Hotels, caterers and bars make ice in one room and serve it in another. Staff need a mobile ice caddy: an insulated bin on wheels that one person fills at the ice machine, pushes through doorways to a bar, buffet or terrace, and serves from with a scoop. The ice should still be usable the next day. Meltwater must stay away from the ice and be let out without lifting or tipping the caddy.

The caddy often stands under a shelf or against a wall, so opening it must need no space above or around it, and no loose part may have to be put down. Cleaners must reach the whole inside without tools. Two people sometimes lift the empty caddy into a van. It meets wet floors, sun, door frames and daily washing. Everything that touches ice must suit food contact.

This is middle-priced trade equipment: cost matters, but so do years of rough use. We expect to sell 3,000 a year.

| Need | Target or limit |
|---|---|
| Cube ice held when shut, at 0.55 kg/l | at least 60 kg |
| Ice load to carry | 70 kg |
| Length × width × height | at most 1,100 × 700 × 800 mm |
| Empty mass | at most 45 kg |
| Ice left after 24 h, shut, at 30 °C | at least half |
| Clear serving opening | at least 270 × 400 mm |
| Hand force to open or close | at most 20 N; stays open on a 1:20 ramp |
| Meltwater held below the ice | at least 8 litres |
| Drain | G1/2 thread (ISO 228), bore at least 10 mm, nothing beyond the front face |
| Stability, full | 10° slope in any direction |
| Door threshold to cross, full | 5 mm |
| Parked on a level floor, full | holds against a 50 N push |

---

**What the ice asks for**

Sixty kilograms of cubes at 0.55 kg/l need 109 litres above the meltwater. I size the structure for 775 N of ice, a little over the 70 kg asked. With an empty caddy near 37 kg, the full one weighs about 107 kg.

The doorway limits the width, so every millimetre of wall costs ice. I settle on a cavity 457 mm wide and 762 mm long at the rim, with its flat floor 220 mm above the ground. About 124 litres lie between the drain shelf and the closed top, or 68 kg. The side walls then have 70 to 80 mm of foam over most of their height.

For the heat, I take 1.6 m² of wall, an average of 50 mm of foam at 0.035 W/m K, and 30 K across it: 1.6 × 0.035 × 30 / 0.05 = 34 W. That melts 34 × 86,400 / 334,000 = 9 kg a day. Doubled for gaps and the drain, it is still well under half the load.

**An opening that needs no room**

A hinged flap long enough to scoop through would swing at least 270 mm above the caddy, into the shelf it stands under. A lift-off lid has to be put down somewhere. So the top is split: a fixed cover over the rear, and a lid over the front that slides beneath it.

The lid is 430 mm long and travels 355 mm. Shut, its rear end stays 38 mm under the cover. Open, it leaves 305 × 457 mm clear, and about 37 mm of its front edge still stands out for the hand. A face inside the cover stops it at the rear; its dropped middle meets the front wall of the mouth when it shuts.

Two grooves in the lid straddle rails 14 mm high along the mouth, with 2 mm of play a side. Rotomoulded parts scatter by about 1 percent, so tighter guides could jam. The rails and grooves also make a crooked path for warm air, and I accept that in place of a gasket, which would add drag and hold dirt.

The rim rises 2.7° to the rear, so the lid closes downhill. The lid weighs about 2.6 kg. With friction of 0.3, opening takes 26 × (0.3 + 0.047) = 9 N. Even at a friction of 0.2 it stays open, since the rim and a 1:20 ramp together slope only 0.097.

Four thumbscrews hold the cover. With them out, cover and lid lift off and the whole mouth is free. Each M6 stud passes a 10 mm hole in the skirt, to take up scatter, and engages nearly 9 mm of a brass insert.

**One hollow body**

I compare three ways to make the bin. Sheet steel needs many welds, and its rim carries heat inward. Injection moulding needs separate inner and outer shells with a joint between them; at 30 MPa over 0.5 m² it also needs a press of about 15 MN. At 3,000 a year I choose rotomoulding: outer skin, liner, rails, posts and handle come out as one hollow HDPE part with a 3 mm skin and no seam at the rim. The process asks for draft, round corners and an even skin. Lid and cover are made the same way.

Rigid polyurethane is foamed inside all three, with fixtures backing the body's walls, through 16 mm holes that are closed with spin-welded plugs. I use 135 kg/m³. Foam of 40 kg/m³ would insulate better and save about 8.5 kg over the body's roughly 90 litres, but here the foam backs the castor inserts, and there are no metal backing plates. That is a deliberate trade.

The rear handle is a 36 mm bar on three posts, with 66 mm of hand room in front of it. Lifting one end of the empty caddy puts 180 N on it. Over the 217 mm between posts that gives 180 × 217 / 4 = 9,800 N mm, and about 4 MPa in the 3 mm skin. Even the 390 N push that lifts the rear wheels at a threshold gives about 9 MPa, under half the yield of HDPE, about 20 MPa. At the front a hand goes under the top of a pocket 152 mm wide.

**Meltwater and the drain**

A loose polycarbonate shelf keeps the ice 28 mm above the floor. Below it a well, 260 mm wide, falls 23 mm toward the front. Together they hold about 11 litres under the ice. The shelf is injection moulded, with ribs that bridge the well and 112 holes.

A valve on the front face would be struck by every door frame. I put it in an alcove, pointing forward and 30° down, where its lever stays about 20 mm behind the front. It is a bought quarter-turn brass valve with a 14 mm bore. A G1/2 thread cut in a 3 mm skin would have under two turns, so a turned HDPE sleeve is spin-welded into the wall and carries 46 mm of thread. An EPDM ring seals the valve against it.

**Rolling**

Bought plate castors with 127 mm wheels are rated at 113 kg each. If the full caddy rocks onto two wheels, each carries 54 kg. From rest, a push at axle height needs about 230 N to bring the front pair over a 5 mm threshold; 75 mm wheels would need about 310 N. A level push at the handle also loads the front pair, so it needs far more. The rear pair is fixed, to keep the caddy on its track; the front pair swivels, and one of these has a brake.

Each castor has four M8 bolts in brass inserts moulded into the floor. The plate holes are 10 mm, to take up the scatter of the body. A 300 N knock on a front wheel, 91.5 mm below its plate, pulls about 300 × 91.5 / (2 × 44) = 312 N on each of two inserts. Their hold in the skin and foam isn't known yet and needs a pull test.

**Order of assembly**

The body leaves its mould with the inserts in place. It is foamed and plugged, and the drain sleeve is welded in. The castors go on with washers and lock washers, then the ring and valve. The shelf is laid in, the foamed lid is set on its rails, the foamed cover is lowered over it, and the thumbscrews go in last.

**Check against the brief**

- Ice held: met, 68 kg.
- Ice load: met by calculation. The shelf's ribs see about 3 MPa, where polycarbonate bears some 14 MPa for years, the castors are under half their rating, and even on two wheels the floor sees only about 0.1 MPa over a castor plate, or 0.4 MPa at its edge with the 32 mm trail; this foam crushes above 1 MPa.
- Size: met, 971 × 628 × 721 mm over handle and knobs.
- Empty mass: met by estimate, 37 kg; to be weighed.
- Ice after 24 h: to be tested; the estimate is 9 to 18 kg melted.
- Opening: met, 305 × 457 mm, with no space needed outside the caddy.
- Lid: force met by calculation, 9 N unless the lid binds. It stays open on the ramp at a friction of 0.2; wet rails are to be tested.
- Meltwater: met, about 11 litres. On a hot day it may need draining twice; left undrained overnight, melt beyond 11 kg wets the ice. If the 24 h test shows that much, the well must hold more.
- Drain: met, G1/2, 14 mm bore, behind the front face.
- Stability: met by calculation. The centre of mass is near 435 mm high, and the nearest tipping line is about 190 mm to the side, so it tips near 23°.
- Threshold: missed from rest; with a run-up, to be tested. A level push at the handle lifts the rear wheels at about 1,050 × 235 / 637 = 390 N, before the front pair climbs at 1,050 × 0.42 = 440 N. Will the buyer accept a run-up?
- Parking: to be tested. Only one wheel is braked, and the caddy may turn about it. Its castor can still swivel, so a sideways push shifts the front: the other swivel castor must have a brake too.
- Tool-free cleaning: to be tested. No step needs a tool, but the thumbscrews have nylon locking patches, which may turn hard for wet fingers and wear with daily use.
- Food contact: to be tested, with certified grades.
- Sun, wet floors and daily washing: not shown. The HDPE must be a UV-stabilised grade, and the zinc-plated castors must pass a corrosion test or give way to stainless ones.
- Cost: not costed.

**Weak spots I accept, unless I name a change**

- Insulation is thin in places: about 13 mm of foam behind the top of the front pocket, 11 mm at the rear of the cover's roof, and about 15 mm in the rails.
- The floor beside the well is flat, so a film of water stays there. The shelf's unbroken rim also holds back water that runs down outside it, which reaches the well only by seeping underneath. The floor must fall to the well, and the rim must be notched at its foot.
- The spout ends about 110 mm above the ground, so it needs a floor drain or a shallow pan.
- In front of the shelf a gap of about 40 mm is open at deck height, so some cubes can slip down and lie in water. The deck must overhang the shelf by 30 mm in front, by 13 mm behind, where 23 mm is open, and by 6 mm at each side, where 16 mm is open and grows to at least 24 mm when the loose shelf slides across; that leaves about 10 mm all round.
- The lid's 2 mm of play takes up a difference of only 2 / 239 = 0.8 percent between lid and rim, so parts from opposite ends of the scatter may bind. The play must grow to 3 mm a side, since 1 percent of 239 mm is 2.4 mm. The lid must also be 1 mm narrower a side, as it clears the cover by only 2.2 mm.
- The low overall height puts the handle only 701 mm up. It is also 262 mm behind the rear axles, so leaning on it with roughly 330 N can lift the front of an empty caddy. The rear castors must move 90 mm back, which raises this to 363 × 328 / 172 = 690 N, but also raises the 230 N push over a threshold to about 260 N.
- The cover's skirts have no drawn clearance on the rim and must spring to fit, which needs a trial with parts from both ends of the scatter.
- The knobs stand 3 mm outside the cover, and the front two have only 8 mm of finger room below. They must be 5 mm shorter, or door frames will strike them first.
- Eight castor bolt heads sit 2 mm from the fixed forks, so they need an open spanner.
- Squeezing the valve's ring by 0.3 mm is only a sixth of a turn, so the lever may not finish upright with every ring.

**Not yet drawn: the cure for a caddy that tips back, shifts and wets its ice**

The model that follows has none of these changes yet. The rear castors, the second brake and the floor's fall hold up its release; the lid's grooves and width, the knobs' length and the shelf's deck and rim hold up only the moulds for lid, knobs and shelf.

design.py (build123d, millimetres) builds the pieces and their assembly, and ends with product, the parts list, where each made piece names the folder of its shop programs. Its other words: bodies: what moves as one, the first standing still; joins: how the copies of a body hold; joints: a tree, each at 0 in the pose drawn; holds_by: the pair that keeps a setting, or hand, or load; lifts_off: kept on by its weight, or free to be pulled out; stops: copies that meet at the end of a range; rolls: how it runs on the floor; order: each copy with the way it comes from, and how far; show: about six seconds of the product at work; along: threaded on before the wire is fixed; carries: the load of its use; yearly: how many are made in a year; spec: the ratings, loads, sizes and flows of such a product.

FILE: design.py
"""Mobile insulated ice caddy: three foam-filled polyethylene shells on four castors."""
from functools import cache
from math import cos, radians, sqrt, tan

from build123d import *


# Shells
SKIN = 3
EDGE, COVE = 5, 2  # radii of outside edges and of the tightest inside corners
BODY_EDGE, BODY_COVE = 6, 5
FOAM_EDGE, BUILD_UP = 3.6, 0.25  # the skin's free face is uneven; the body's is drawn a little thicker at edges, coves and inserts
DRAFT, CORE_DRAFT = 1.5, 2

# Body
HALF_W, BOTTOM, SEAM_Z, TOP = 310, 155, 560, 721
BOW_R, CORNER_R, SEAM_H, SEAM_PROUD = 2000, 45, 1, 0.4
REAR = [(868, BOTTOM), (872, 293, 40), (953, 508, 40), (972, TOP, 20)]
RIM_Z, RIM_SLOPE = 613, 2.7  # the rim rises to the rear, so the lid closes downhill
RAIL_X, RAIL_Y, RAIL_H = (30, 830), 250, 14
LIP_X, LIP_Y, LIP_H, BEVEL = 33, 231, 6, [(-20, 572), (20, 603, 14), (32, 604)]
MOUTH_X, MOUTH_Y = (50, 812), 228.5
LEDGE_Z, LEDGE_X, RISER_X, RISER_Y = 598, 315, 844, 270
POST_X, POST_Y, POST_R = (889, 904), (30, 247), 12
BAR_X, BAR_Z, BAR_D = 950, 701, 36
BACK_X = (846, 868)  # rear wall between the posts
BAND_X, BAND_DEPTH = (172, 509), 8  # sunk, reeded panel in each side
REEDS, REED_PITCH, REED_R, REED_H, REED_Z = 7, 45.5, 88, 3.5, (168, 530)
POCKET_Y, POCKET_TOP, POCKET_X = 76, 525, (52, 38)  # hand pocket in the front
ALCOVE_Y, ALCOVE_TOP, ALCOVE_R = 114, 243, 6  # shelters the faucet
SCALLOP_R, SCALLOP_Z, SCALLOP_Y = 52, 577, 291  # finger room under the rear knobs
FLOOR_Z, FLOOR_X = 220, (135, 797)
WELL_Y, WELL_Z, WELL_END = 130, (182, 205), 750  # the well falls to the drain's lower lip
DRAIN_X, DRAIN_Z, DRAIN_TILT, DRAIN_D, DRAIN_WALL = 142, 178, 30, 27, 30

# Lid: x along the rim from its shut place, z square to the rim
LID_L, LID_Y, LID_Z, LID_BOW = 430, 266, (8, 40), 1900
LID_DROP, GROOVE_PLAY, GROOVE_MOUTH = 10, 2, 24
LID_OPEN, LID_STROKE, LID_PLAY = 302, 355, 3
GRIP_Y, GRIP_L, GRIP_DEPTH, NOTCH_Y, NOTCH_H = 41, 66, 8, 56, 9

# Cover
COVER_X, COVER_Y, SHOULDER_Z, SHOULDER = (364, 866), 311, 667, 6.5
ROOF_X, ROOF_Y, ROOF_Z, CREASE_Y, EAVE_Z = (385, 845), 300, 717, 228, 711
BEAM_X, CHIN = (392, 410), 42
TRAY_X, TRAY_Y, TRAY_DEPTH, SPOUT_Y = (432, 817), 200, 7, 34
KNOB_X, KNOB_Z = (495, 782), 618
BAY_W, BAY_Y, BAY_TOP, BAY_RIB = 80, 288, 647, 24

# Castors: 60 x 92 top plate with four holes at 44 x 73, for M8
TRACK, SWIVEL_X, RIGID_X, TRAIL = 410, 168, 688, 32
WHEEL_D, WHEEL_W, HUB_D, BEARING_D, AXLE_D = 127, 32, 96, 40, 8
PLATE, PLATE_T, PLATE_HOLES, FORK_Y = (60, 92), 2.5, (44, 73), 19
PLATE_HOLE_D = 10  # ISO 273 coarse, to take up the scatter of the body's shrinkage
RACE_D, RACE_H, PEDAL_L, PEDAL_T, PEDAL_TILT = 56, 13, 96, 2.5, 36
CASTOR_INSERT, COVER_INSERT = (8, 14, 14), (6, 12, 10)  # thread, outside and thread length
KNURL = 0.8  # depth of the inserts' knurl
INSERT_ROOM = 1.5  # a castor insert ends this far short of its socket's floor, so that the plate seats on the skin
INSERT_SUNK = 0.2  # a cover insert lies this far under the drafted wall
WASHER_T, LOCK_T = 1.6, 2  # the lock washer as its bolt presses it flat

# Drain: G1/2 pipe thread, ISO 228
PIPE_D, PIPE_PITCH, PIPE_CORE = 20.955, 1.814, 19.05  # the tap drill is 3/4 inch
SLEEVE_D, SLEEVE_OUT, SLEEVE_IN, SLEEVE_THREAD = 36, 38, 20, 46
SPIGOT_D = DRAIN_D - 0.1
GASKET_D, GASKET_T, GASKET_SQUEEZE = (21, 30), 2, 0.3
VALVE_L, VALVE_D, VALVE_THREAD, VALVE_BORE, BALL_Z, BALL_D = 70, 30, 44, 14, 38, 24

# Small mouldings
KNOB_D, KNOB_L, COLLAR_D, STUD_L, STUD_SUNK, STUD_HOLE = 24, 26, 22, 35, 8, 10
PLUG_D, PLUG_FLANGE, PLUG_T = 16, 26, 1.6
SHELF_X, SHELF, SHELF_H, SHELF_T, RIB_T = 461, (630, 400), 28, 2.5, 1.5
SHELF_HOLES, SHELF_PITCH, SHELF_HOLE = (14, 8), 42, 9

RIM = Pos(0, 0, RIM_Z) * Rot(0, -RIM_SLOPE, 0)
DRAIN = Pos(DRAIN_X, 0, DRAIN_Z) * Rot(0, -90 - DRAIN_TILT, 0)  # z points out of the drain
VALVE = DRAIN * Pos(0, 0, SLEEVE_OUT + GASKET_T - GASKET_SQUEEZE)
LID = RIM * Pos(LID_OPEN, 0, 0)
AXLE_Z = WHEEL_D / 2 - BOTTOM  # under the castor's plate
SWIVELS = [Pos(SWIVEL_X, s * TRACK / 2, BOTTOM) for s in (-1, 1)]
RIGIDS = [Pos(RIGID_X, s * TRACK / 2, BOTTOM) for s in (-1, 1)]
WHEELS = [p * Pos(TRAIL, 0, AXLE_Z) for p in SWIVELS] + [p * Pos(0, 0, AXLE_Z) for p in RIGIDS]
# Seats of fasteners and plugs: z points out of the wall
BOLTS = [p * hole * Rot(180, 0, 0) for p in [s * Rot(0, 0, 90) for s in SWIVELS] + RIGIDS for hole in GridLocations(*PLATE_HOLES[::-1], 2, 2)]
STUDS = [Pos(x, s * RISER_Y, KNOB_Z) * Rot(-90 * s, 0, 0) for s in (-1, 1) for x in KNOB_X]
BODY_FILL = Pos(450, 0, BOTTOM) * Rot(180, 0, 0)
LID_FILL = Pos(LID_L / 2, 0, -LID_DROP) * Rot(180, 0, 0)
COVER_FILL = Pos(COVER_X[1], 0, SHOULDER_Z - EDGE) * Rot(0, 91, 0) * Pos(30, 0, 0)  # behind the middle post


def slope(angle):
    return tan(radians(angle))


def on_rim(x, h):
    """x and z of the place that lies x along the rim and h above it."""
    p = (RIM * Pos(x, 0, h)).position
    return p.X, p.Z


def on_drain(depth, z):
    """x and z of the place at height z, depth behind the drain's mouth."""
    return DRAIN_X + depth / cos(radians(DRAIN_TILT)) + (DRAIN_Z - z) * slope(DRAIN_TILT), z


def side_y(z):
    return HALF_W + (z - SEAM_Z) * slope(DRAFT)


def both(shape):
    return [shape, shape.mirror(Plane.XZ)]


def prism(outline, a, b, grow=0, plane=Plane.XZ, radius=0):
    """An outline of (u, v) or (u, v, corner radius), drawn from a to b off the plane, and grown all round."""
    with BuildPart() as block:
        with BuildSketch(plane.offset(a - grow)):
            with BuildLine():
                FilletPolyline(*[p[:2] for p in outline], radius=[(*p, radius)[2] for p in outline], close=True)
            make_face()
            if grow:
                offset(amount=grow, kind=Kind.INTERSECTION)
        extrude(amount=b - a + 2 * grow, dir=plane.z_dir)
    return block.part


def bowed(length, half_width, bow, corner, inset):
    """A plan with a bowed front at x = 0, and round front corners."""
    with BuildSketch() as plan:
        with Locations((-10, 0)):
            Rectangle(length + 10 - inset, 2 * (half_width - inset), align=(Align.MIN, Align.CENTER))
        with Locations((bow, 0)):
            Circle(bow - inset, mode=Mode.INTERSECT)
        fillet(plan.vertices().group_by(Axis.X)[0], corner - inset)
    return plan.sketch


# A shell is drawn as a sharp-edged core that lies deep under its surface. Grown by that depth, the
# core gives the outside with all its edges round; grown by a skin less, the room for the foam.
def grown(core, by):
    half = core.solid().split(Plane.XZ.offset(-10)).offset_3d(None, by).split(Plane.XZ)
    return half.fuse(half.mirror(Plane.XZ))


def recess(outline, a, b, cove=COVE, plane=Plane.XZ, lean=0, level=Plane.XY, deep=EDGE):
    """What a recess takes from a core. Its ends lean in going up, and are at a and b at that level."""
    with BuildPart() as tool:
        add(prism(outline, a, b, deep, plane, cove + 1))
        is_end = lambda face: abs(face.normal_at().dot(plane.z_dir)) > 0.5
        if lean:
            draft(tool.faces().filter_by(is_end), level, lean)
        fillet(tool.faces().filter_by(is_end).edges(), cove + deep)
    return tool.part


def body_core(deep, build_up):
    tighter = build_up / (sqrt(2) - 1)
    hollow = lambda outline, a, b, radius, **how: recess(outline, a, b, radius - tighter, deep=deep, **how)
    with BuildPart() as ledge:  # the cover's seat round the raised rim
        add(prism([(LEDGE_X - 86, LEDGE_Z + 84), (LEDGE_X, LEDGE_Z, 6), (POST_X[0], LEDGE_Z, 15), (POST_X[1], TOP + 14)], -330, 330, deep))
        with BuildSketch(Plane.XY.offset(LEDGE_Z - 10)):
            RectangleRounded(2 * (RISER_X - deep), 2 * (RISER_Y - deep + (KNOB_Z - LEDGE_Z + 10) * slope(DRAFT)), 8)
        extrude(amount=160, taper=DRAFT, mode=Mode.SUBTRACT)
        fillet(ledge.edges(Select.NEW).filter_by_position(Axis.Z, 0, LEDGE_Z + 50), EDGE - 0.5 - tighter + deep)
    with BuildPart() as body:
        with BuildSketch(Plane.XY.offset(100)):
            add(bowed(1000, HALF_W, BOW_R, CORNER_R, deep))
        extrude(amount=660)
        draft(body.faces().sort_by(Axis.Z)[1:-1], Plane.XY.offset(SEAM_Z), -DRAFT)
        add(prism([(-20, BOTTOM), *REAR, (on_rim(880, 0)[0], TOP), on_rim(880, 0), on_rim(-20, 0)], -330, 330, -deep), mode=Mode.INTERSECT)
        # raised lip round the mouth: its sides are the lid's rails
        with BuildSketch(Plane(RIM).offset(-deep - 1)):
            with Locations((sum(RAIL_X) / 2, 0)):
                RectangleRounded(RAIL_X[1] - RAIL_X[0] - 2 * deep, 2 * (RAIL_Y - deep), 2)
        extrude(amount=RAIL_H + 1, taper=CORE_DRAFT)
        fillet(body.edges(Select.NEW), BODY_COVE - tighter + deep)
        add(ledge.part, mode=Mode.SUBTRACT)
        front = lambda h: on_rim(MOUTH_X[0] - h * slope(CORE_DRAFT), h)
        cavity = [front(100), (*front(-345), 30), (FLOOR_X[0], FLOOR_Z, 20), (FLOOR_X[1], FLOOR_Z, 20), (MOUTH_X[1] + 3, 750)]
        well = [on_drain(DRAIN_WALL, FLOOR_Z + 6), on_drain(DRAIN_WALL, WELL_Z[0]), (WELL_END, WELL_Z[1], 9), (WELL_END + 10, 250), (200, 250)]
        lip = [*BEVEL, (*on_rim(LIP_X, LIP_H), 11.5), (*on_rim(75, LIP_H), 40), on_rim(200, 50), (200, 700), (-20, 700)]
        pocket = [(-30, 200), (POCKET_X[0], 200), (POCKET_X[1], POCKET_TOP), (-30, POCKET_TOP + 3)]
        alcove = [(-30, 120), on_drain(0, 120), (*on_drain(0, 205), 15), (70, ALCOVE_TOP - 7, 10), (-30, ALCOVE_TOP + 2)]
        band = [(BAND_DEPTH + build_up / 2 - side_y(z), z) for z in (100, 700)] + [(-350, 700), (-350, 100)]
        tip = SCALLOP_Z - SCALLOP_R * (sqrt(2) - 1)
        scallop = [(KNOB_X[1], tip, SCALLOP_R), (KNOB_X[1] + 80, tip + 80), (KNOB_X[1] - 80, tip + 80)]
        window = [(BACK_X[0], 130), (1020, 130), (1020, 760), (BACK_X[1], 760)]
        for tool in (
            hollow(cavity, -MOUTH_Y, MOUTH_Y, 6, lean=-CORE_DRAFT, level=Plane(RIM)),
            hollow(well, -WELL_Y, WELL_Y, 5, lean=-5, level=Plane.XY.offset(FLOOR_Z)),
            hollow(lip, -LIP_Y, LIP_Y, 4.5, lean=-CORE_DRAFT, level=Plane(RIM)),
            hollow(pocket, -POCKET_Y, POCKET_Y, 6, lean=DRAFT, level=Plane.XY.offset(POCKET_TOP)),
            hollow(alcove, -ALCOVE_Y, ALCOVE_Y, ALCOVE_R, lean=7, level=Plane.XY.offset(BOTTOM)),
            both(hollow(band, *BAND_X, BODY_COVE, plane=Plane.YZ)),
            both(hollow(scallop, SCALLOP_Y, 340, BODY_COVE)),
            both(hollow(window, *POST_Y, 7, lean=0.5, level=Plane.XY.offset(TOP))),
        ):
            add(tool, mode=Mode.SUBTRACT)
        fillet(body.edges().filter_by(lambda e: e.center().X > RISER_X + 40 and e.center().Z > KNOB_Z + 10), POST_R - deep)
    return body.part


@cache
def lid_core():
    low, high = LID_Z
    stop = lambda z: (MOUTH_X[0] - z * slope(CORE_DRAFT), z)
    with BuildPart() as lid:
        with BuildSketch(Plane.XY.offset(-30)):
            add(bowed(LID_L, LID_Y, LID_BOW, EDGE + 2, EDGE))
        extrude(amount=high - EDGE + 30)
        draft(lid.faces().sort_by(Axis.Z)[1:-1], Plane.XY.offset(high - EDGE), 1)
        # the dropped middle runs between the rails, and meets the front lip when shut
        slab = prism([(-20, low), (500, low), (500, 60), (-20, 60)], -290, 290, -EDGE)
        drop = prism([(20, low), (*stop(low), COVE), stop(-LID_DROP), (500, -LID_DROP), (500, 30), (20, 30)], -244, 244, -EDGE)
        add(slab + drop, mode=Mode.INTERSECT)
        groove = [(-20, GROOVE_MOUTH), (RAIL_X[0], GROOVE_MOUTH, 6), (RAIL_X[0] + 16, RAIL_H, 8), (460, RAIL_H), (460, -30), (-20, -30)]
        grip = [(-20, high - GRIP_DEPTH * (1 + 20 / GRIP_L)), (2 * GRIP_L, high + GRIP_DEPTH), (2 * GRIP_L, 70), (-20, 70)]
        notch = [(-20, low + NOTCH_H), (20, low + NOTCH_H, 8), (44, -8), (-20, -8)]
        for tool in (
            both(recess(groove, MOUTH_Y - GROOVE_PLAY, RAIL_Y + GROOVE_PLAY, lean=CORE_DRAFT)),
            recess(grip, -GRIP_Y, GRIP_Y, lean=-10, level=Plane.XY.offset(high)),
            recess(notch, -NOTCH_Y, NOTCH_Y, 4, lean=25, level=Plane.XY.offset(low)),
        ):
            add(tool, mode=Mode.SUBTRACT)
        # thumb ridge in the finger recess
        with BuildSketch(Plane(Pos(0, 0, high - GRIP_DEPTH) * Rot(0, -7, 0)).offset(-EDGE - 0.5)):
            with Locations((19, 0)):
                SlotOverall(42, 14, rotation=90)
        extrude(amount=4.5, taper=45)
        fillet(lid.edges(Select.NEW), EDGE + 1)
    return lid.part


@cache
def cover_core():
    x0, x1 = COVER_X
    with BuildPart() as cover:
        with BuildSketch(Plane.XY.offset(LEDGE_Z + EDGE)):
            with Locations(((x0 + x1) / 2, 0)):
                RectangleRounded(x1 - x0 - 2 * EDGE, 2 * (COVER_Y - EDGE), 9)
        extrude(amount=SHOULDER_Z - LEDGE_Z - 2 * EDGE)
        draft(cover.faces().sort_by(Axis.Z)[1:-1], Plane.XY.offset(SHOULDER_Z - EDGE), -1)
        foot = [(x, y * (COVER_Y - SHOULDER - EDGE), SHOULDER_Z - EDGE - 1) for x in (x0 + SHOULDER + EDGE, x1 - SHOULDER - EDGE) for y in (-1, 1)]
        head = [(x, y * (ROOF_Y - EDGE), ROOF_Z) for x in (ROOF_X[0] + EDGE + 3, ROOF_X[1] - EDGE - 3) for y in (-1, 1)]
        with BuildPart(mode=Mode.PRIVATE) as hood:
            ConvexPolyhedron(foot + head)
            fillet(hood.edges().group_by(Axis.Z)[1], 6)
        add(hood.part)
        fillet(cover.edges(Select.NEW), EDGE + 1)
        fall = (ROOF_Z - EAVE_Z) / (ROOF_Y - CREASE_Y)
        roof = [(330, 500), (330, ROOF_Z - (330 - CREASE_Y) * fall), (CREASE_Y, ROOF_Z)]
        add(prism(roof + [(-y, z) for y, z in reversed(roof)], 300, 900, -EDGE, Plane.YZ), mode=Mode.INTERSECT)
        chin = [(x0 - 20, LEDGE_Z + CHIN + 20), (x0 + CHIN + 20, LEDGE_Z - 20), (x0 - 20, LEDGE_Z - 20)]
        add(prism(chin, -330, 330, EDGE), mode=Mode.SUBTRACT)
        # the skirts seat on the raised rim's drafted sides, and spring to take up the scatter of both mouldings
        # the tunnel's rear face stops the open lid
        roomy, low, end = LID_Z[1] + LID_PLAY, RAIL_H + GROOVE_PLAY, LID_STROKE + LID_L
        stop = lambda h: on_rim(end + (LID_Z[1] - EDGE - h) * slope(1), h)
        tunnel = [(340, 570), (340, 730), (BEAM_X[1] + 4, 730), (*on_rim(BEAM_X[0], roomy), 10), (*stop(roomy), 6), (*stop(low), 10), (*on_rim(RISER_X + 3, low), 6), (RISER_X + 4, 570)]
        tray = [(TRAY_X[0], TRAY_Y, 10), (TRAY_X[1], TRAY_Y, 10), (TRAY_X[1], SPOUT_Y, 8), (880, SPOUT_Y)]
        front, rear = KNOB_X
        bays = [(x0 - 30, front - BAY_W / 2 - BAY_RIB), (front + BAY_W / 2 + BAY_RIB, rear - BAY_W / 2 - BAY_RIB), *[(x - BAY_W / 2, x + BAY_W / 2) for x in KNOB_X]]
        for tool in (
            recess(tunnel, -RISER_Y, RISER_Y, lean=DRAFT, level=Plane.XY.offset(KNOB_Z)),
            recess(tray + [(x, -y, *r) for x, y, *r in reversed(tray)], ROOF_Z - TRAY_DEPTH, 750, 3, Plane.XY),
            *[both(recess([(a - 2, 570), (a, BAY_TOP, 6), (b, BAY_TOP, 6), (b + 2, 570)], BAY_Y, 340, 3)) for a, b in bays],
        ):
            add(tool, mode=Mode.SUBTRACT)
    return cover.part


def socket(d, depth, inset, through=False):
    """What a mould pin or an insert takes from a shell; the skin wraps round it."""
    r = d / 2 + inset
    flare = inset + r / 8 if inset else 0
    nose = [(r * u, 1 - depth - r * v) for u, v in ((1, 0.27), (0.73, 0.73), (0.27, 1), (0, 1))]
    mouth = [(0, 1), (r + flare, 1), *([(r + flare, 0), (r, -flare)] if inset else [])]
    end = [(u, -depth - v) for u, v in reversed(mouth)] if through else nose
    return turned(mouth + end)


def reed(inset):
    """One of the upright reeds, on a wall that faces +x at x = 0."""
    low, high = REED_Z
    with BuildPart() as part:
        with BuildSketch(Plane.XZ.rotated((0, 0, -17))):
            crest, deep = REED_R, 12
            Polygon((crest - deep, low - 6), (crest - REED_H - 2, low - 6), (crest, low + 3 * REED_H), (crest, high - 1.8 * REED_H), (crest - deep, high + 1.8 * (deep - REED_H)), align=None)
            if inset:
                offset(amount=-inset, kind=Kind.INTERSECTION)
        revolve(revolution_arc=34)
    return Pos(REED_H - REED_R, 0, 0) * part.part


@cache
def body_form(inset):
    """The body as a solid, inset under its surface."""
    edge, build_up = (FOAM_EDGE, BUILD_UP) if inset else (BODY_EDGE, 0)
    band = Pos(sum(BAND_X) / 2, BAND_DEPTH - side_y(0), 0) * Rot(DRAFT, 0, -90)
    reeds = [Pos((k - (REEDS - 1) / 2) * REED_PITCH, 0, 0) * band * reed(inset + build_up / 2) for k in range(REEDS)]
    with BuildPart() as body:
        add(grown(body_core(inset + edge, build_up), edge))
        add([r for one in reeds for r in both(one)])
        with Locations(Pos(BAR_X, 0, BAR_Z) * Rot(90, 0, 0)):
            Cylinder(BAR_D / 2 - inset, 2 * POST_Y[1] + 50)
        fillet(body.edges(Select.NEW), inset + 2.5)
        if not inset:
            with BuildSketch(Plane.XY.offset(SEAM_Z)):
                add(bowed(BAR_X - 7, HALF_W, BOW_R, CORNER_R, -SEAM_PROUD))
                add(bowed(1000, HALF_W, BOW_R, CORNER_R, 2 * BAND_DEPTH), mode=Mode.SUBTRACT)
                with Locations((sum(BAND_X) / 2, 0)), GridLocations(0, 2 * (HALF_W + SEAM_PROUD), 1, 2):
                    Rectangle(BAND_X[1] - BAND_X[0] + 2 * BODY_EDGE + 2, 2 * BAND_DEPTH, mode=Mode.SUBTRACT)
            extrude(amount=SEAM_H)
        for seats, (_, d, length) in ((BOLTS, CASTOR_INSERT), (STUDS, COVER_INSERT)):
            with Locations(seats):
                add(socket(d, length + 1, inset + build_up), mode=Mode.SUBTRACT)
        add(DRAIN * socket(DRAIN_D, DRAIN_WALL + 5, inset), mode=Mode.SUBTRACT)  # a tube that joins both skins
    return body.part


@cache
def lid_form(inset):
    return grown(lid_core(), EDGE - inset)


@cache
def cover_form(inset):
    with BuildPart() as cover:
        add(grown(cover_core(), EDGE - inset))
        with Locations([seat * Pos(0, 0, BAY_Y - RISER_Y) for seat in STUDS]):
            add(socket(STUD_HOLE, BAY_Y - RISER_Y, inset, through=True), mode=Mode.SUBTRACT)
    return cover.part


def shell(form, fill):
    """The skin of a form, with the hole that the foam is poured through."""
    with BuildPart() as skin:
        add(form(0))
        add(form(SKIN), mode=Mode.SUBTRACT)
        with Locations(fill):
            Hole(PLUG_D / 2, SKIN + 1)
    return skin.part


def make_body():
    return shell(body_form, BODY_FILL)


def make_lid():
    return shell(lid_form, LID_FILL)


def make_cover():
    return shell(cover_form, COVER_FILL)


def make_body_foam():  # rigid polyurethane of 135 kg/m3, dense enough to back the castors
    return body_form(SKIN)


def make_lid_foam():
    return lid_form(SKIN)


def make_cover_foam():
    return cover_form(SKIN)


def turned(outline, axis=Axis.Z):
    """A round piece from its half section of (radius, height) or (radius, height, corner radius)."""
    with BuildPart() as part:
        with BuildSketch(Plane.XZ if axis == Axis.Z else Plane.XY):
            with BuildLine():
                FilletPolyline(*[p[:2] for p in outline], radius=[(*p, 0)[2] for p in outline], close=True)
            make_face()
        revolve(axis=axis)
    return part.part

def ring(bore, d, low, high, axis=Axis.Z):
    return turned([(bore / 2, low), (d / 2, low), (d / 2, high), (bore / 2, high)], axis)


def make_plug():
    r = PLUG_D / 2
    return turned([(0, 0), (r - PLUG_T, 0, 0.5), (r - PLUG_T + 0.1, -SKIN), (r - 0.15, -SKIN), (r - 0.05, 0), (PLUG_FLANGE / 2, 0), (PLUG_FLANGE / 2 - 0.2, PLUG_T, 0.8), (0, PLUG_T)])


def make_sleeve():  # G1/2 female thread for the faucet
    spigot, boss, root = SPIGOT_D / 2, SLEEVE_D / 2, SLEEVE_OUT - SLEEVE_THREAD
    outside = [(spigot - 1, -SLEEVE_IN), (spigot, 1 - SLEEVE_IN), (spigot, 0), (boss, 0), (boss, SLEEVE_OUT - 1), (boss - 1, SLEEVE_OUT)]
    return turned([(PIPE_CORE / 2, -SLEEVE_IN), *outside, (PIPE_D / 2 + 0.5, SLEEVE_OUT), (PIPE_D / 2, SLEEVE_OUT - 0.5), (PIPE_D / 2, root), (PIPE_CORE / 2, root)])


def make_gasket():
    return ring(*GASKET_D, 0, GASKET_T)


def make_shelf():
    length, width = SHELF
    columns, rows = SHELF_HOLES
    deck = SHELF_H - SHELF_T
    with BuildPart() as shelf:
        with BuildSketch():
            RectangleRounded(length, width, 16)
        extrude(amount=SHELF_H, taper=DRAFT)
        with BuildSketch():
            RectangleRounded(length - 2 * SHELF_T, width - 2 * SHELF_T, 16 - SHELF_T)
            with GridLocations(SHELF_PITCH, 0, columns - 1, 1):
                Rectangle(RIB_T, width, mode=Mode.SUBTRACT)
            with GridLocations(0, 2 * SHELF_PITCH, 1, 3):  # these hang over the well, so that all cells drain
                Rectangle(length, RIB_T, mode=Mode.SUBTRACT)
            fillet(vertices().filter_by(lambda v: abs(v.X) < length / 2 - 20 or abs(v.Y) < width / 2 - 20), 2)
        extrude(amount=deck, taper=0.5, mode=Mode.SUBTRACT)
        fillet(shelf.edges().filter_by_position(Axis.Z, deck - 0.1, deck + 0.1), 0.8)
        fillet(shelf.edges().group_by(Axis.Z)[-1], SHELF_T)
        with Locations((0, 0, SHELF_H - SHELF_T / 2)), GridLocations(SHELF_PITCH, SHELF_PITCH, columns, rows):
            Cone(SHELF_HOLE / 2 + 0.1, SHELF_HOLE / 2, SHELF_T, mode=Mode.SUBTRACT)
    return shelf.part


def make_bolt(d, length):
    """ISO 4017 hexagon bolt."""
    flats, head = {6: (10, 4), 8: (13, 5.3)}[d]
    with BuildPart() as bolt:
        with BuildSketch():
            RegularPolygon(flats / 2, 6, major_radius=False)
        extrude(amount=head)
        Cylinder(d / 2, length, align=(Align.CENTER, Align.CENTER, Align.MAX))
    return bolt.part


def make_knob():
    with BuildPart() as knob:
        add(turned([(0, 0), (3, 0), (COLLAR_D / 2, 0.1), (COLLAR_D / 2, 2.5, 1), (0, 9)]))
        with Locations((0, 0, KNOB_L - KNOB_D / 2)):
            Sphere(KNOB_D / 2)
        fillet(knob.edges(Select.NEW), 1)
        add(Pos(0, 0, STUD_SUNK) * make_bolt(COVER_INSERT[0], STUD_L), mode=Mode.SUBTRACT)
    return knob.part


def make_insert(thread, d, length, short):
    """Blind-ended. The melt fills its knurl and grooves; its socket is drawn smooth"""
    with BuildPart() as part:
        add(socket(d, length + 1 - short, 0).split(Plane.XY, Keep.BOTTOM))
        Hole(thread / 2, length + 2)
        with BuildSketch():
            with PolarLocations(d / 2, 12):
                RegularPolygon(KNURL, 4)
        extrude(amount=-0.45 * length, mode=Mode.SUBTRACT)
        for share in (0.4, 0.75):
            add(ring(d - 2.5 * KNURL, d + 1, -share * length - 2, -share * length), mode=Mode.SUBTRACT)
    return part.part


def make_valve():  # its shank has a G1/2 male thread, ISO 228
    with BuildPart() as valve:
        Cylinder(PIPE_D / 2, VALVE_THREAD, align=(Align.CENTER, Align.CENTER, Align.MAX))
        r = VALVE_D / 2
        add(turned([(0, 0), (r + 1, 0), (r + 1, 2), (r - 3, 2), (r - 3, BALL_Z - 18), (r + 1, BALL_Z - 13), (r + 1, BALL_Z + 13), (r - 3, BALL_Z + 18), (0, BALL_Z + 18)]))
        with BuildSketch(Plane.XY.offset(2), Plane.XY.offset(VALVE_L - 16)):
            RegularPolygon(r, 6)
        extrude(amount=16)
        with Locations(Pos(0, 0, BALL_Z) * Rot(0, 90, 0)):
            Cylinder(8, 21, align=(Align.CENTER, Align.CENTER, Align.MIN))
            Cylinder(4.05, 21, align=(Align.CENTER, Align.CENTER, Align.MIN), mode=Mode.SUBTRACT)
            Sphere(BALL_D / 2 + 0.05, mode=Mode.SUBTRACT)
        Cylinder(VALVE_BORE / 2, 2 * VALVE_L, mode=Mode.SUBTRACT)
        with Locations((0, 0, VALVE_L)):
            Hole(PIPE_CORE / 2, 12)
    return valve.part


def make_ball():
    with BuildPart() as ball:
        Sphere(BALL_D / 2)
        Cylinder(4, 23, rotation=(0, 90, 0), align=(Align.CENTER, Align.CENTER, Align.MIN))
        with Locations((26, 0, 0)):
            Box(6, 5, 6)
        with Locations(Pos(35, 0, 0) * Rot(0, 90, 0)):  # the screw that keeps the lever on
            add(turned([(0, -8), (2, -8), (2, 0), (4, 0), (4, 2, 1), (0, 2)]))
        Cylinder(VALVE_BORE / 2, BALL_D, mode=Mode.SUBTRACT)
    return ball.part


def make_lever():
    with BuildPart() as lever:
        add(prism([(22, -29), (36, -29), (34, 0), (36, 29), (22, 29)], -3, 3, radius=2))
        with Locations(Pos(21.5, 0, 0) * Rot(0, 90, 0)):
            Cone(9, 7.5, 13.5, align=(Align.CENTER, Align.CENTER, Align.MIN))
        add(make_ball(), mode=Mode.SUBTRACT)
    return lever.part


def top_plate():
    with BuildPart() as plate:
        with BuildSketch():
            RectangleRounded(*PLATE[::-1], 7)
            with GridLocations(*PLATE_HOLES[::-1], 2, 2):
                Circle(PLATE_HOLE_D / 2, mode=Mode.SUBTRACT)
        extrude(amount=-PLATE_T)
    return plate.part


def fork(top, front, rear, trail, pedal=0):
    """Two legs under a bridge, with the axle bolt and its nut."""
    out = FORK_Y + PLATE_T
    with BuildPart() as part:
        with BuildSketch(Plane.XZ) as side:
            with Locations((trail, AXLE_Z)):
                Circle(13)
            with Locations(((front + rear) / 2, top - 5)):
                Rectangle(rear - front, 10)
            make_hull()
        extrude(amount=out, both=True)
        with Locations((0, 0, top - PLATE_T - 100)):
            Box(200, 2 * FORK_Y, 200, mode=Mode.SUBTRACT)
        with Locations(Pos(trail, -out - pedal, AXLE_Z) * Rot(90, 0, 0)):
            add(make_bolt(AXLE_D, 2 * out + pedal + 9))
        with Locations(Pos(trail, out, AXLE_Z) * Rot(-90, 0, 0)):
            add(make_bolt(AXLE_D, 1))
    return part.part


def make_swivel_plate():
    return top_plate() + ring(12, RACE_D, 0.2 - RACE_H, -PLATE_T)


def make_swivel_fork(pedal=0):
    return fork(-RACE_H, -20, TRAIL + 22, TRAIL, pedal) + ring(12, RACE_D, -RACE_H - PLATE_T, -RACE_H)


def make_rigid_fork():
    return top_plate() + fork(0, -27, 27, 0)


def make_pedal():
    end = PEDAL_L / 2
    with BuildPart() as pedal:
        with BuildSketch(Plane.XZ):
            Circle(17)
            with Locations((0, -2)):
                RectangleRounded(PEDAL_L, 12, 5)
            fillet(vertices().filter_by_position(Axis.X, -16.8, 16.8), 10)
            Circle(AXLE_D / 2 + 0.1, mode=Mode.SUBTRACT)
        extrude(amount=PEDAL_T)
        with BuildSketch(Plane.XY.offset(4)):  # a tread at each end
            with Locations((end - 14, -8), (14 - end, -8)):
                RectangleRounded(22, 16, 4)
        extrude(amount=-PEDAL_T)
    return pedal.part


def make_tyre():
    r, w = WHEEL_D / 2, WHEEL_W / 2
    return turned([(HUB_D / 2, -w), (r - 3.5, 1 - w, 6), (r, -4, 15), (r, 4, 15), (r - 3.5, w - 1, 6), (HUB_D / 2, w)], Axis.Y) - make_hub()


def make_hub():
    r, w = HUB_D / 2, WHEEL_W / 2
    side = [(BEARING_D / 2, w), (BEARING_D / 2 + 3, w, 1), (BEARING_D / 2 + 7, w - 6, 4), (r - 7, w - 6, 4), (r - 3, w, 1), (r, w), (r, 5), (r + 3, 5)]
    return turned(side + [(u, -v, *c) for u, v, *c in reversed(side)], Axis.Y)


def make_bearing():
    return ring(AXLE_D + 0.1, BEARING_D, 0.5 - FORK_Y, FORK_Y - 0.5, Axis.Y)


if __name__ == "__main__":
    plug, knob, tyre, hub, bearing, swivel_plate, rigid_fork = make_plug(), make_knob(), make_tyre(), make_hub(), make_bearing(), make_swivel_plate(), make_rigid_fork()
    bolt, stud, washer, lock = make_bolt(8, 20), make_bolt(6, STUD_L), ring(8.4, 16, 0, WASHER_T), ring(8.2, 14.8, 0, LOCK_T)
    castor_insert, cover_insert = make_insert(*CASTOR_INSERT, INSERT_ROOM), make_insert(*COVER_INSERT, INSERT_SUNK)
    assembly = Compound(children=[
        Location() * make_body(),  # Body-1
        Location() * make_body_foam(),  # Body foam-1
        LID * make_lid(),  # Lid-1
        LID * make_lid_foam(),  # Lid foam-1
        Location() * make_cover(),  # Cover-1
        Location() * make_cover_foam(),  # Cover foam-1
        *[p * plug for p in (BODY_FILL, LID * LID_FILL, COVER_FILL)],  # Foam plug
        Pos(SHELF_X, 0, FLOOR_Z) * make_shelf(),  # Drain shelf-1
        *[p * Pos(0, 0, -INSERT_SUNK) * cover_insert for p in STUDS],  # Cover insert
        *[p * Pos(0, 0, BAY_Y - RISER_Y) * knob for p in STUDS],  # Knob
        *[p * Pos(0, 0, BAY_Y - RISER_Y + STUD_SUNK) * stud for p in STUDS],  # Knob stud
        DRAIN * make_sleeve(),  # Drain sleeve-1
        DRAIN * Pos(0, 0, SLEEVE_OUT) * make_gasket(),  # Faucet gasket-1
        VALVE * make_valve(),  # Faucet body-1
        VALVE * Pos(0, 0, BALL_Z) * make_ball(),  # Faucet ball-1
        VALVE * Pos(0, 0, BALL_Z) * make_lever(),  # Faucet lever-1
        *[p * Rot(0, 0, 90) * swivel_plate for p in SWIVELS],  # Swivel plate
        SWIVELS[0] * make_swivel_fork(PEDAL_T + 0.2),  # Braked fork-1
        SWIVELS[1] * make_swivel_fork(),  # Swivel fork-1
        WHEELS[0] * Pos(0, -FORK_Y - PLATE_T - 0.1, 0) * Rot(0, -PEDAL_TILT, 0) * make_pedal(),  # Brake pedal-1
        *[p * rigid_fork for p in RIGIDS],  # Rigid fork
        *[p * tyre for p in WHEELS],  # Tyre
        *[p * hub for p in WHEELS],  # Wheel hub
        *[p * bearing for p in WHEELS],  # Wheel bearing
        *[p * castor_insert for p in BOLTS],  # Castor insert
        *[p * Pos(0, 0, PLATE_T) * washer for p in BOLTS],  # Washer
        *[p * Pos(0, 0, PLATE_T + WASHER_T) * lock for p in BOLTS],  # Lock washer
        *[p * Pos(0, 0, PLATE_T + WASHER_T + LOCK_T) * bolt for p in BOLTS],  # Castor bolt
    ])


def copies(name, *numbers):
    return [f"{name}-{n}" for n in numbers]


def spot(place):
    return tuple(place.position)


def way(place):
    return tuple(Plane(place).z_dir)


def wheel(n):
    return [f"Tyre-{n}", f"Wheel hub-{n}", f"Wheel bearing-{n}"]


def beside_wheels(side):
    """The numbers of the castor bolts on that side of their wheels."""
    return [n for n, p in enumerate(BOLTS, 1) if side * (p.position.Y - WHEELS[(n - 1) // 4].position.Y) > 0]


def insert(thread, d, length, pitch):
    return {"bought": f"blind knurled insert for rotomoulding, M{thread} x {length}, {d} across", "material": "brass", "finish": "brass",
            "threads": [{"male": False, "d": thread, "pitch": pitch, "from": [0, 0, 0], "to": [0, 0, -length - 1]}]}


def foamed(name, plug, out):
    """The steps that fill a shell and shut it."""
    return [{"put": [f"{name} foam-1"], "in_place": "poured"}, {"put": [f"Foam plug-{plug}"], "from": out, "travel": 20}]


BROWN, UP, DOWN = "#3a332e plastic", (0, 0, 1), (0, 0, -1)
CASTOR = {"bought": "plate castor 127 x 32, 113 kg", "material": "steel", "finish": "zinc steel"}
FAUCET = {"bought": f"quarter-turn tank drain valve, shank G1/2 x {VALVE_THREAD}, wing lever", "material": "brass", "finish": "chrome"}
ALL_BOLTS = range(1, len(BOLTS) + 1)

product = {
    "name": "Mobile ice caddy",
    "yearly": 3000,
    "pieces": {
        "Body": {"folder": "body", "material": "HDPE", "finish": BROWN},
        "Lid": {"folder": "lid", "material": "HDPE", "finish": BROWN},
        "Cover": {"folder": "cover", "material": "HDPE", "finish": BROWN},
        "Body foam": {"folder": "body_foam", "material": "foam", "finish": "#e3d7a3 plastic"},
        "Lid foam": {"folder": "lid_foam", "material": "foam", "finish": "#e3d7a3 plastic"},
        "Cover foam": {"folder": "cover_foam", "material": "foam", "finish": "#e3d7a3 plastic"},
        "Foam plug": {"folder": "plug", "material": "HDPE", "finish": BROWN},
        "Drain shelf": {"folder": "shelf", "material": "PC", "finish": "clear"},
        "Knob": {"folder": "knob", "material": "bakelite", "finish": "black plastic"},
        "Drain sleeve": {"folder": "sleeve", "material": "HDPE", "finish": BROWN, "threads": [
            {"male": False, "d": PIPE_D, "pitch": PIPE_PITCH, "from": [0, 0, SLEEVE_OUT], "to": [0, 0, SLEEVE_OUT - SLEEVE_THREAD]}]},
        "Faucet gasket": {"folder": "gasket", "material": "rubber EPDM", "finish": "black rubber"},
        "Faucet body": {**FAUCET, "threads": [{"male": True, "d": PIPE_D, "pitch": PIPE_PITCH, "from": [0, 0, 0], "to": [0, 0, -VALVE_THREAD]}]},
        "Faucet ball": FAUCET,
        "Faucet lever": {**FAUCET, "material": "aluminium", "finish": "#d8231f paint"},
        "Swivel plate": CASTOR,
        "Swivel fork": CASTOR,
        "Braked fork": CASTOR,
        "Brake pedal": CASTOR,
        "Rigid fork": CASTOR,
        "Tyre": {**CASTOR, "material": "polyurethane", "finish": "#5a5856 plastic"},
        "Wheel hub": {**CASTOR, "material": "PP", "finish": "#cdbb98 plastic"},
        "Wheel bearing": {**CASTOR, "material": "acetal (POM)", "finish": "dark grey plastic"},
        "Knob stud": {"bought": f"hexagon bolt M6 x {STUD_L} to ISO 4017 with nylon locking patch", "material": "stainless steel 304", "finish": "stainless steel",
                      "threads": [{"male": True, "d": 6, "pitch": 1, "from": [0, 0, 0], "to": [0, 0, -STUD_L]}]},
        "Cover insert": insert(*COVER_INSERT, 1),
        "Castor insert": insert(*CASTOR_INSERT, 1.25),
        "Castor bolt": {"bought": "ISO4017 M8x20"},
        "Washer": {"bought": "ISO7089 M8"},
        "Lock washer": {"bought": "spring lock washer DIN 127 M8", "material": "spring steel", "finish": "zinc steel"},
    },
    "bodies": {
        "frame": ["Body-1"],
        "lid": ["Lid-1", "Lid foam-1", "Foam plug-2"],
        "lever": ["Faucet ball-1", "Faucet lever-1"],
        "fork 1": ["Braked fork-1"],
        "fork 2": ["Swivel fork-1"],
        "pedal": ["Brake pedal-1"],
        **{f"wheel {n}": wheel(n) for n in (1, 2, 3, 4)},
    },
    "joins": [
        *[[f"{name} foam-1", f"{name}-1", "overmould"] for name in ("Body", "Lid", "Cover")],  # foamed inside its shell
        *[[f"Foam plug-{n}", f"{name}-1", "weld"] for n, name in enumerate(("Body", "Lid", "Cover"), 1)],  # spin-welded
        ["Drain sleeve-1", "Body-1", "weld"],  # spin-welded
        # the knurled inserts are bolted into the mould and the skin is rotomoulded round them, not pressed in
        *[[copy, "Body-1", "press"] for copy in copies("Castor insert", *ALL_BOLTS) + copies("Cover insert", 1, 2, 3, 4)],
        *[[f"Knob-{n}", f"Knob stud-{n}", "overmould"] for n in (1, 2, 3, 4)],
        *[[f"Wheel bearing-{n}", f"Wheel hub-{n}", "press"] for n in (1, 2, 3, 4)],
        ["Drain shelf-1", "Body-1", "rests"],
    ],
    "joints": [
        # the lid only rests on its rails, just under the cover: it lifts off when the cover is off, not before
        {"name": "lid", "type": "slide", "on": "frame", "moves": "lid", "at": spot(LID), "axis": tuple(Plane(RIM).x_dir), "range": [-LID_OPEN, LID_STROKE - LID_OPEN], "lifts_off": True},
        # open at 0; the valve's own lugs stop the lever and its seats hold it
        {"name": "faucet", "type": "hinge", "on": "frame", "moves": "lever", "at": spot(VALVE * Pos(0, 0, BALL_Z)), "axis": tuple(Plane(VALVE).x_dir), "range": [0, 90], "holds_by": ["Faucet ball-1", "Faucet body-1"]},
        *[{"name": f"swivel {n}", "type": "hinge", "on": "frame", "moves": f"fork {n}", "at": spot(p), "axis": UP} for n, p in enumerate(SWIVELS, 1)],
        *[{"name": f"wheel {n}", "type": "hinge", "on": f"fork {n}" if n < 3 else "frame", "moves": f"wheel {n}", "at": spot(p), "axis": (0, 1, 0)} for n, p in enumerate(WHEELS, 1)],
        # off at 0; the castor's own cam pinches the hub and holds the pedal
        {"name": "brake", "type": "hinge", "on": "fork 1", "moves": "pedal", "at": spot(WHEELS[0]), "axis": (0, 1, 0), "range": [0, 2 * PEDAL_TILT], "holds_by": ["Brake pedal-1", "Braked fork-1"]},
    ],
    "stops": [
        {"joint": "lid", "at": -LID_OPEN, "between": ["Lid-1", "Body-1"]},
        {"joint": "lid", "at": LID_STROKE - LID_OPEN, "between": ["Lid-1", "Cover-1"]},
    ],
    "rolls": {"along": [-1, 0, 0], "wheels": [[f"wheel {n}", f"Tyre-{n}"] for n in (1, 2, 3, 4)]},
    "order": [
        {"put": ["Body-1"]},
        # the inserts are already in the body when it leaves its mould
        {"put": copies("Castor insert", *ALL_BOLTS), "from": DOWN, "travel": 30},
        {"put": copies("Cover insert", 1, 2), "from": way(STUDS[0]), "travel": 60},
        {"put": copies("Cover insert", 3, 4), "from": way(STUDS[2]), "travel": 60},
        *foamed("Body", 1, DOWN),
        {"put": ["Drain sleeve-1"], "from": way(DRAIN), "travel": 150},
        {"put": ["Swivel plate-1", "Braked fork-1", "Brake pedal-1", *wheel(1)], "from": DOWN, "travel": 40},
        {"put": ["Swivel plate-2", "Swivel fork-1", *wheel(2)], "from": DOWN, "travel": 40},
        {"put": ["Rigid fork-1", *wheel(3)], "from": DOWN, "travel": 40},
        {"put": ["Rigid fork-2", *wheel(4)], "from": DOWN, "travel": 40},
        *[{"put": copies(name, *beside_wheels(side)), "path": [(0, 0, -22), (0, 30 * side, 0), (0, 0, -140)]}
          for name in ("Washer", "Lock washer", "Castor bolt") for side in (-1, 1)],
        {"put": ["Faucet gasket-1"], "from": way(DRAIN), "travel": 120},
        {"put": ["Faucet body-1", "Faucet ball-1", "Faucet lever-1"], "from": way(DRAIN), "travel": 140},
        {"put": ["Drain shelf-1"], "from": UP, "travel": 520},
        {"group": "lid", "steps": [{"put": ["Lid-1"]}, *foamed("Lid", 2, way(LID * LID_FILL))]},
        {"put": ["@lid"], "from": way(RIM), "travel": 120},
        {"group": "cover", "steps": [{"put": ["Cover-1"]}, *foamed("Cover", 3, way(COVER_FILL))]},
        {"put": ["@cover"], "from": UP, "travel": 140},
        *[step for n, seat in enumerate(STUDS, 1) for step in (  # each knob is moulded on its stud, not pushed on
            {"group": f"thumbscrew {n}", "steps": [{"put": [f"Knob stud-{n}"]}, {"put": [f"Knob-{n}"], "from": way(seat), "travel": 30}]},
            {"put": [f"@thumbscrew {n}"], "from": way(seat), "travel": 60})],
    ],
    "show": [
        {"move": {"lid": -LID_OPEN, "faucet": 90}, "seconds": 1.5},
        {"move": {"roll": 400}, "seconds": 1.5},
        {"move": {"brake": 2 * PEDAL_TILT}, "seconds": 0.6},
        {"move": {"lid": LID_STROKE - LID_OPEN}, "seconds": 1.6},
        {"move": {"faucet": 0}, "seconds": 0.8},
    ],
    "carries": [{"on": ["Drain shelf-1"], "newtons": 775}],
    "spec": {
        "size": [953, 610, 743],
        "mates": [["Drain sleeve-1", "G1/2"]],
        "flows": [{"of": "water", "bar": 0.05, "in": spot(DRAIN), "out": spot(VALVE * Pos(0, 0, VALVE_L - 14)), "open": {"faucet": 0}, "shut": {"faucet": 90}, "bore": 10}],
    },
}
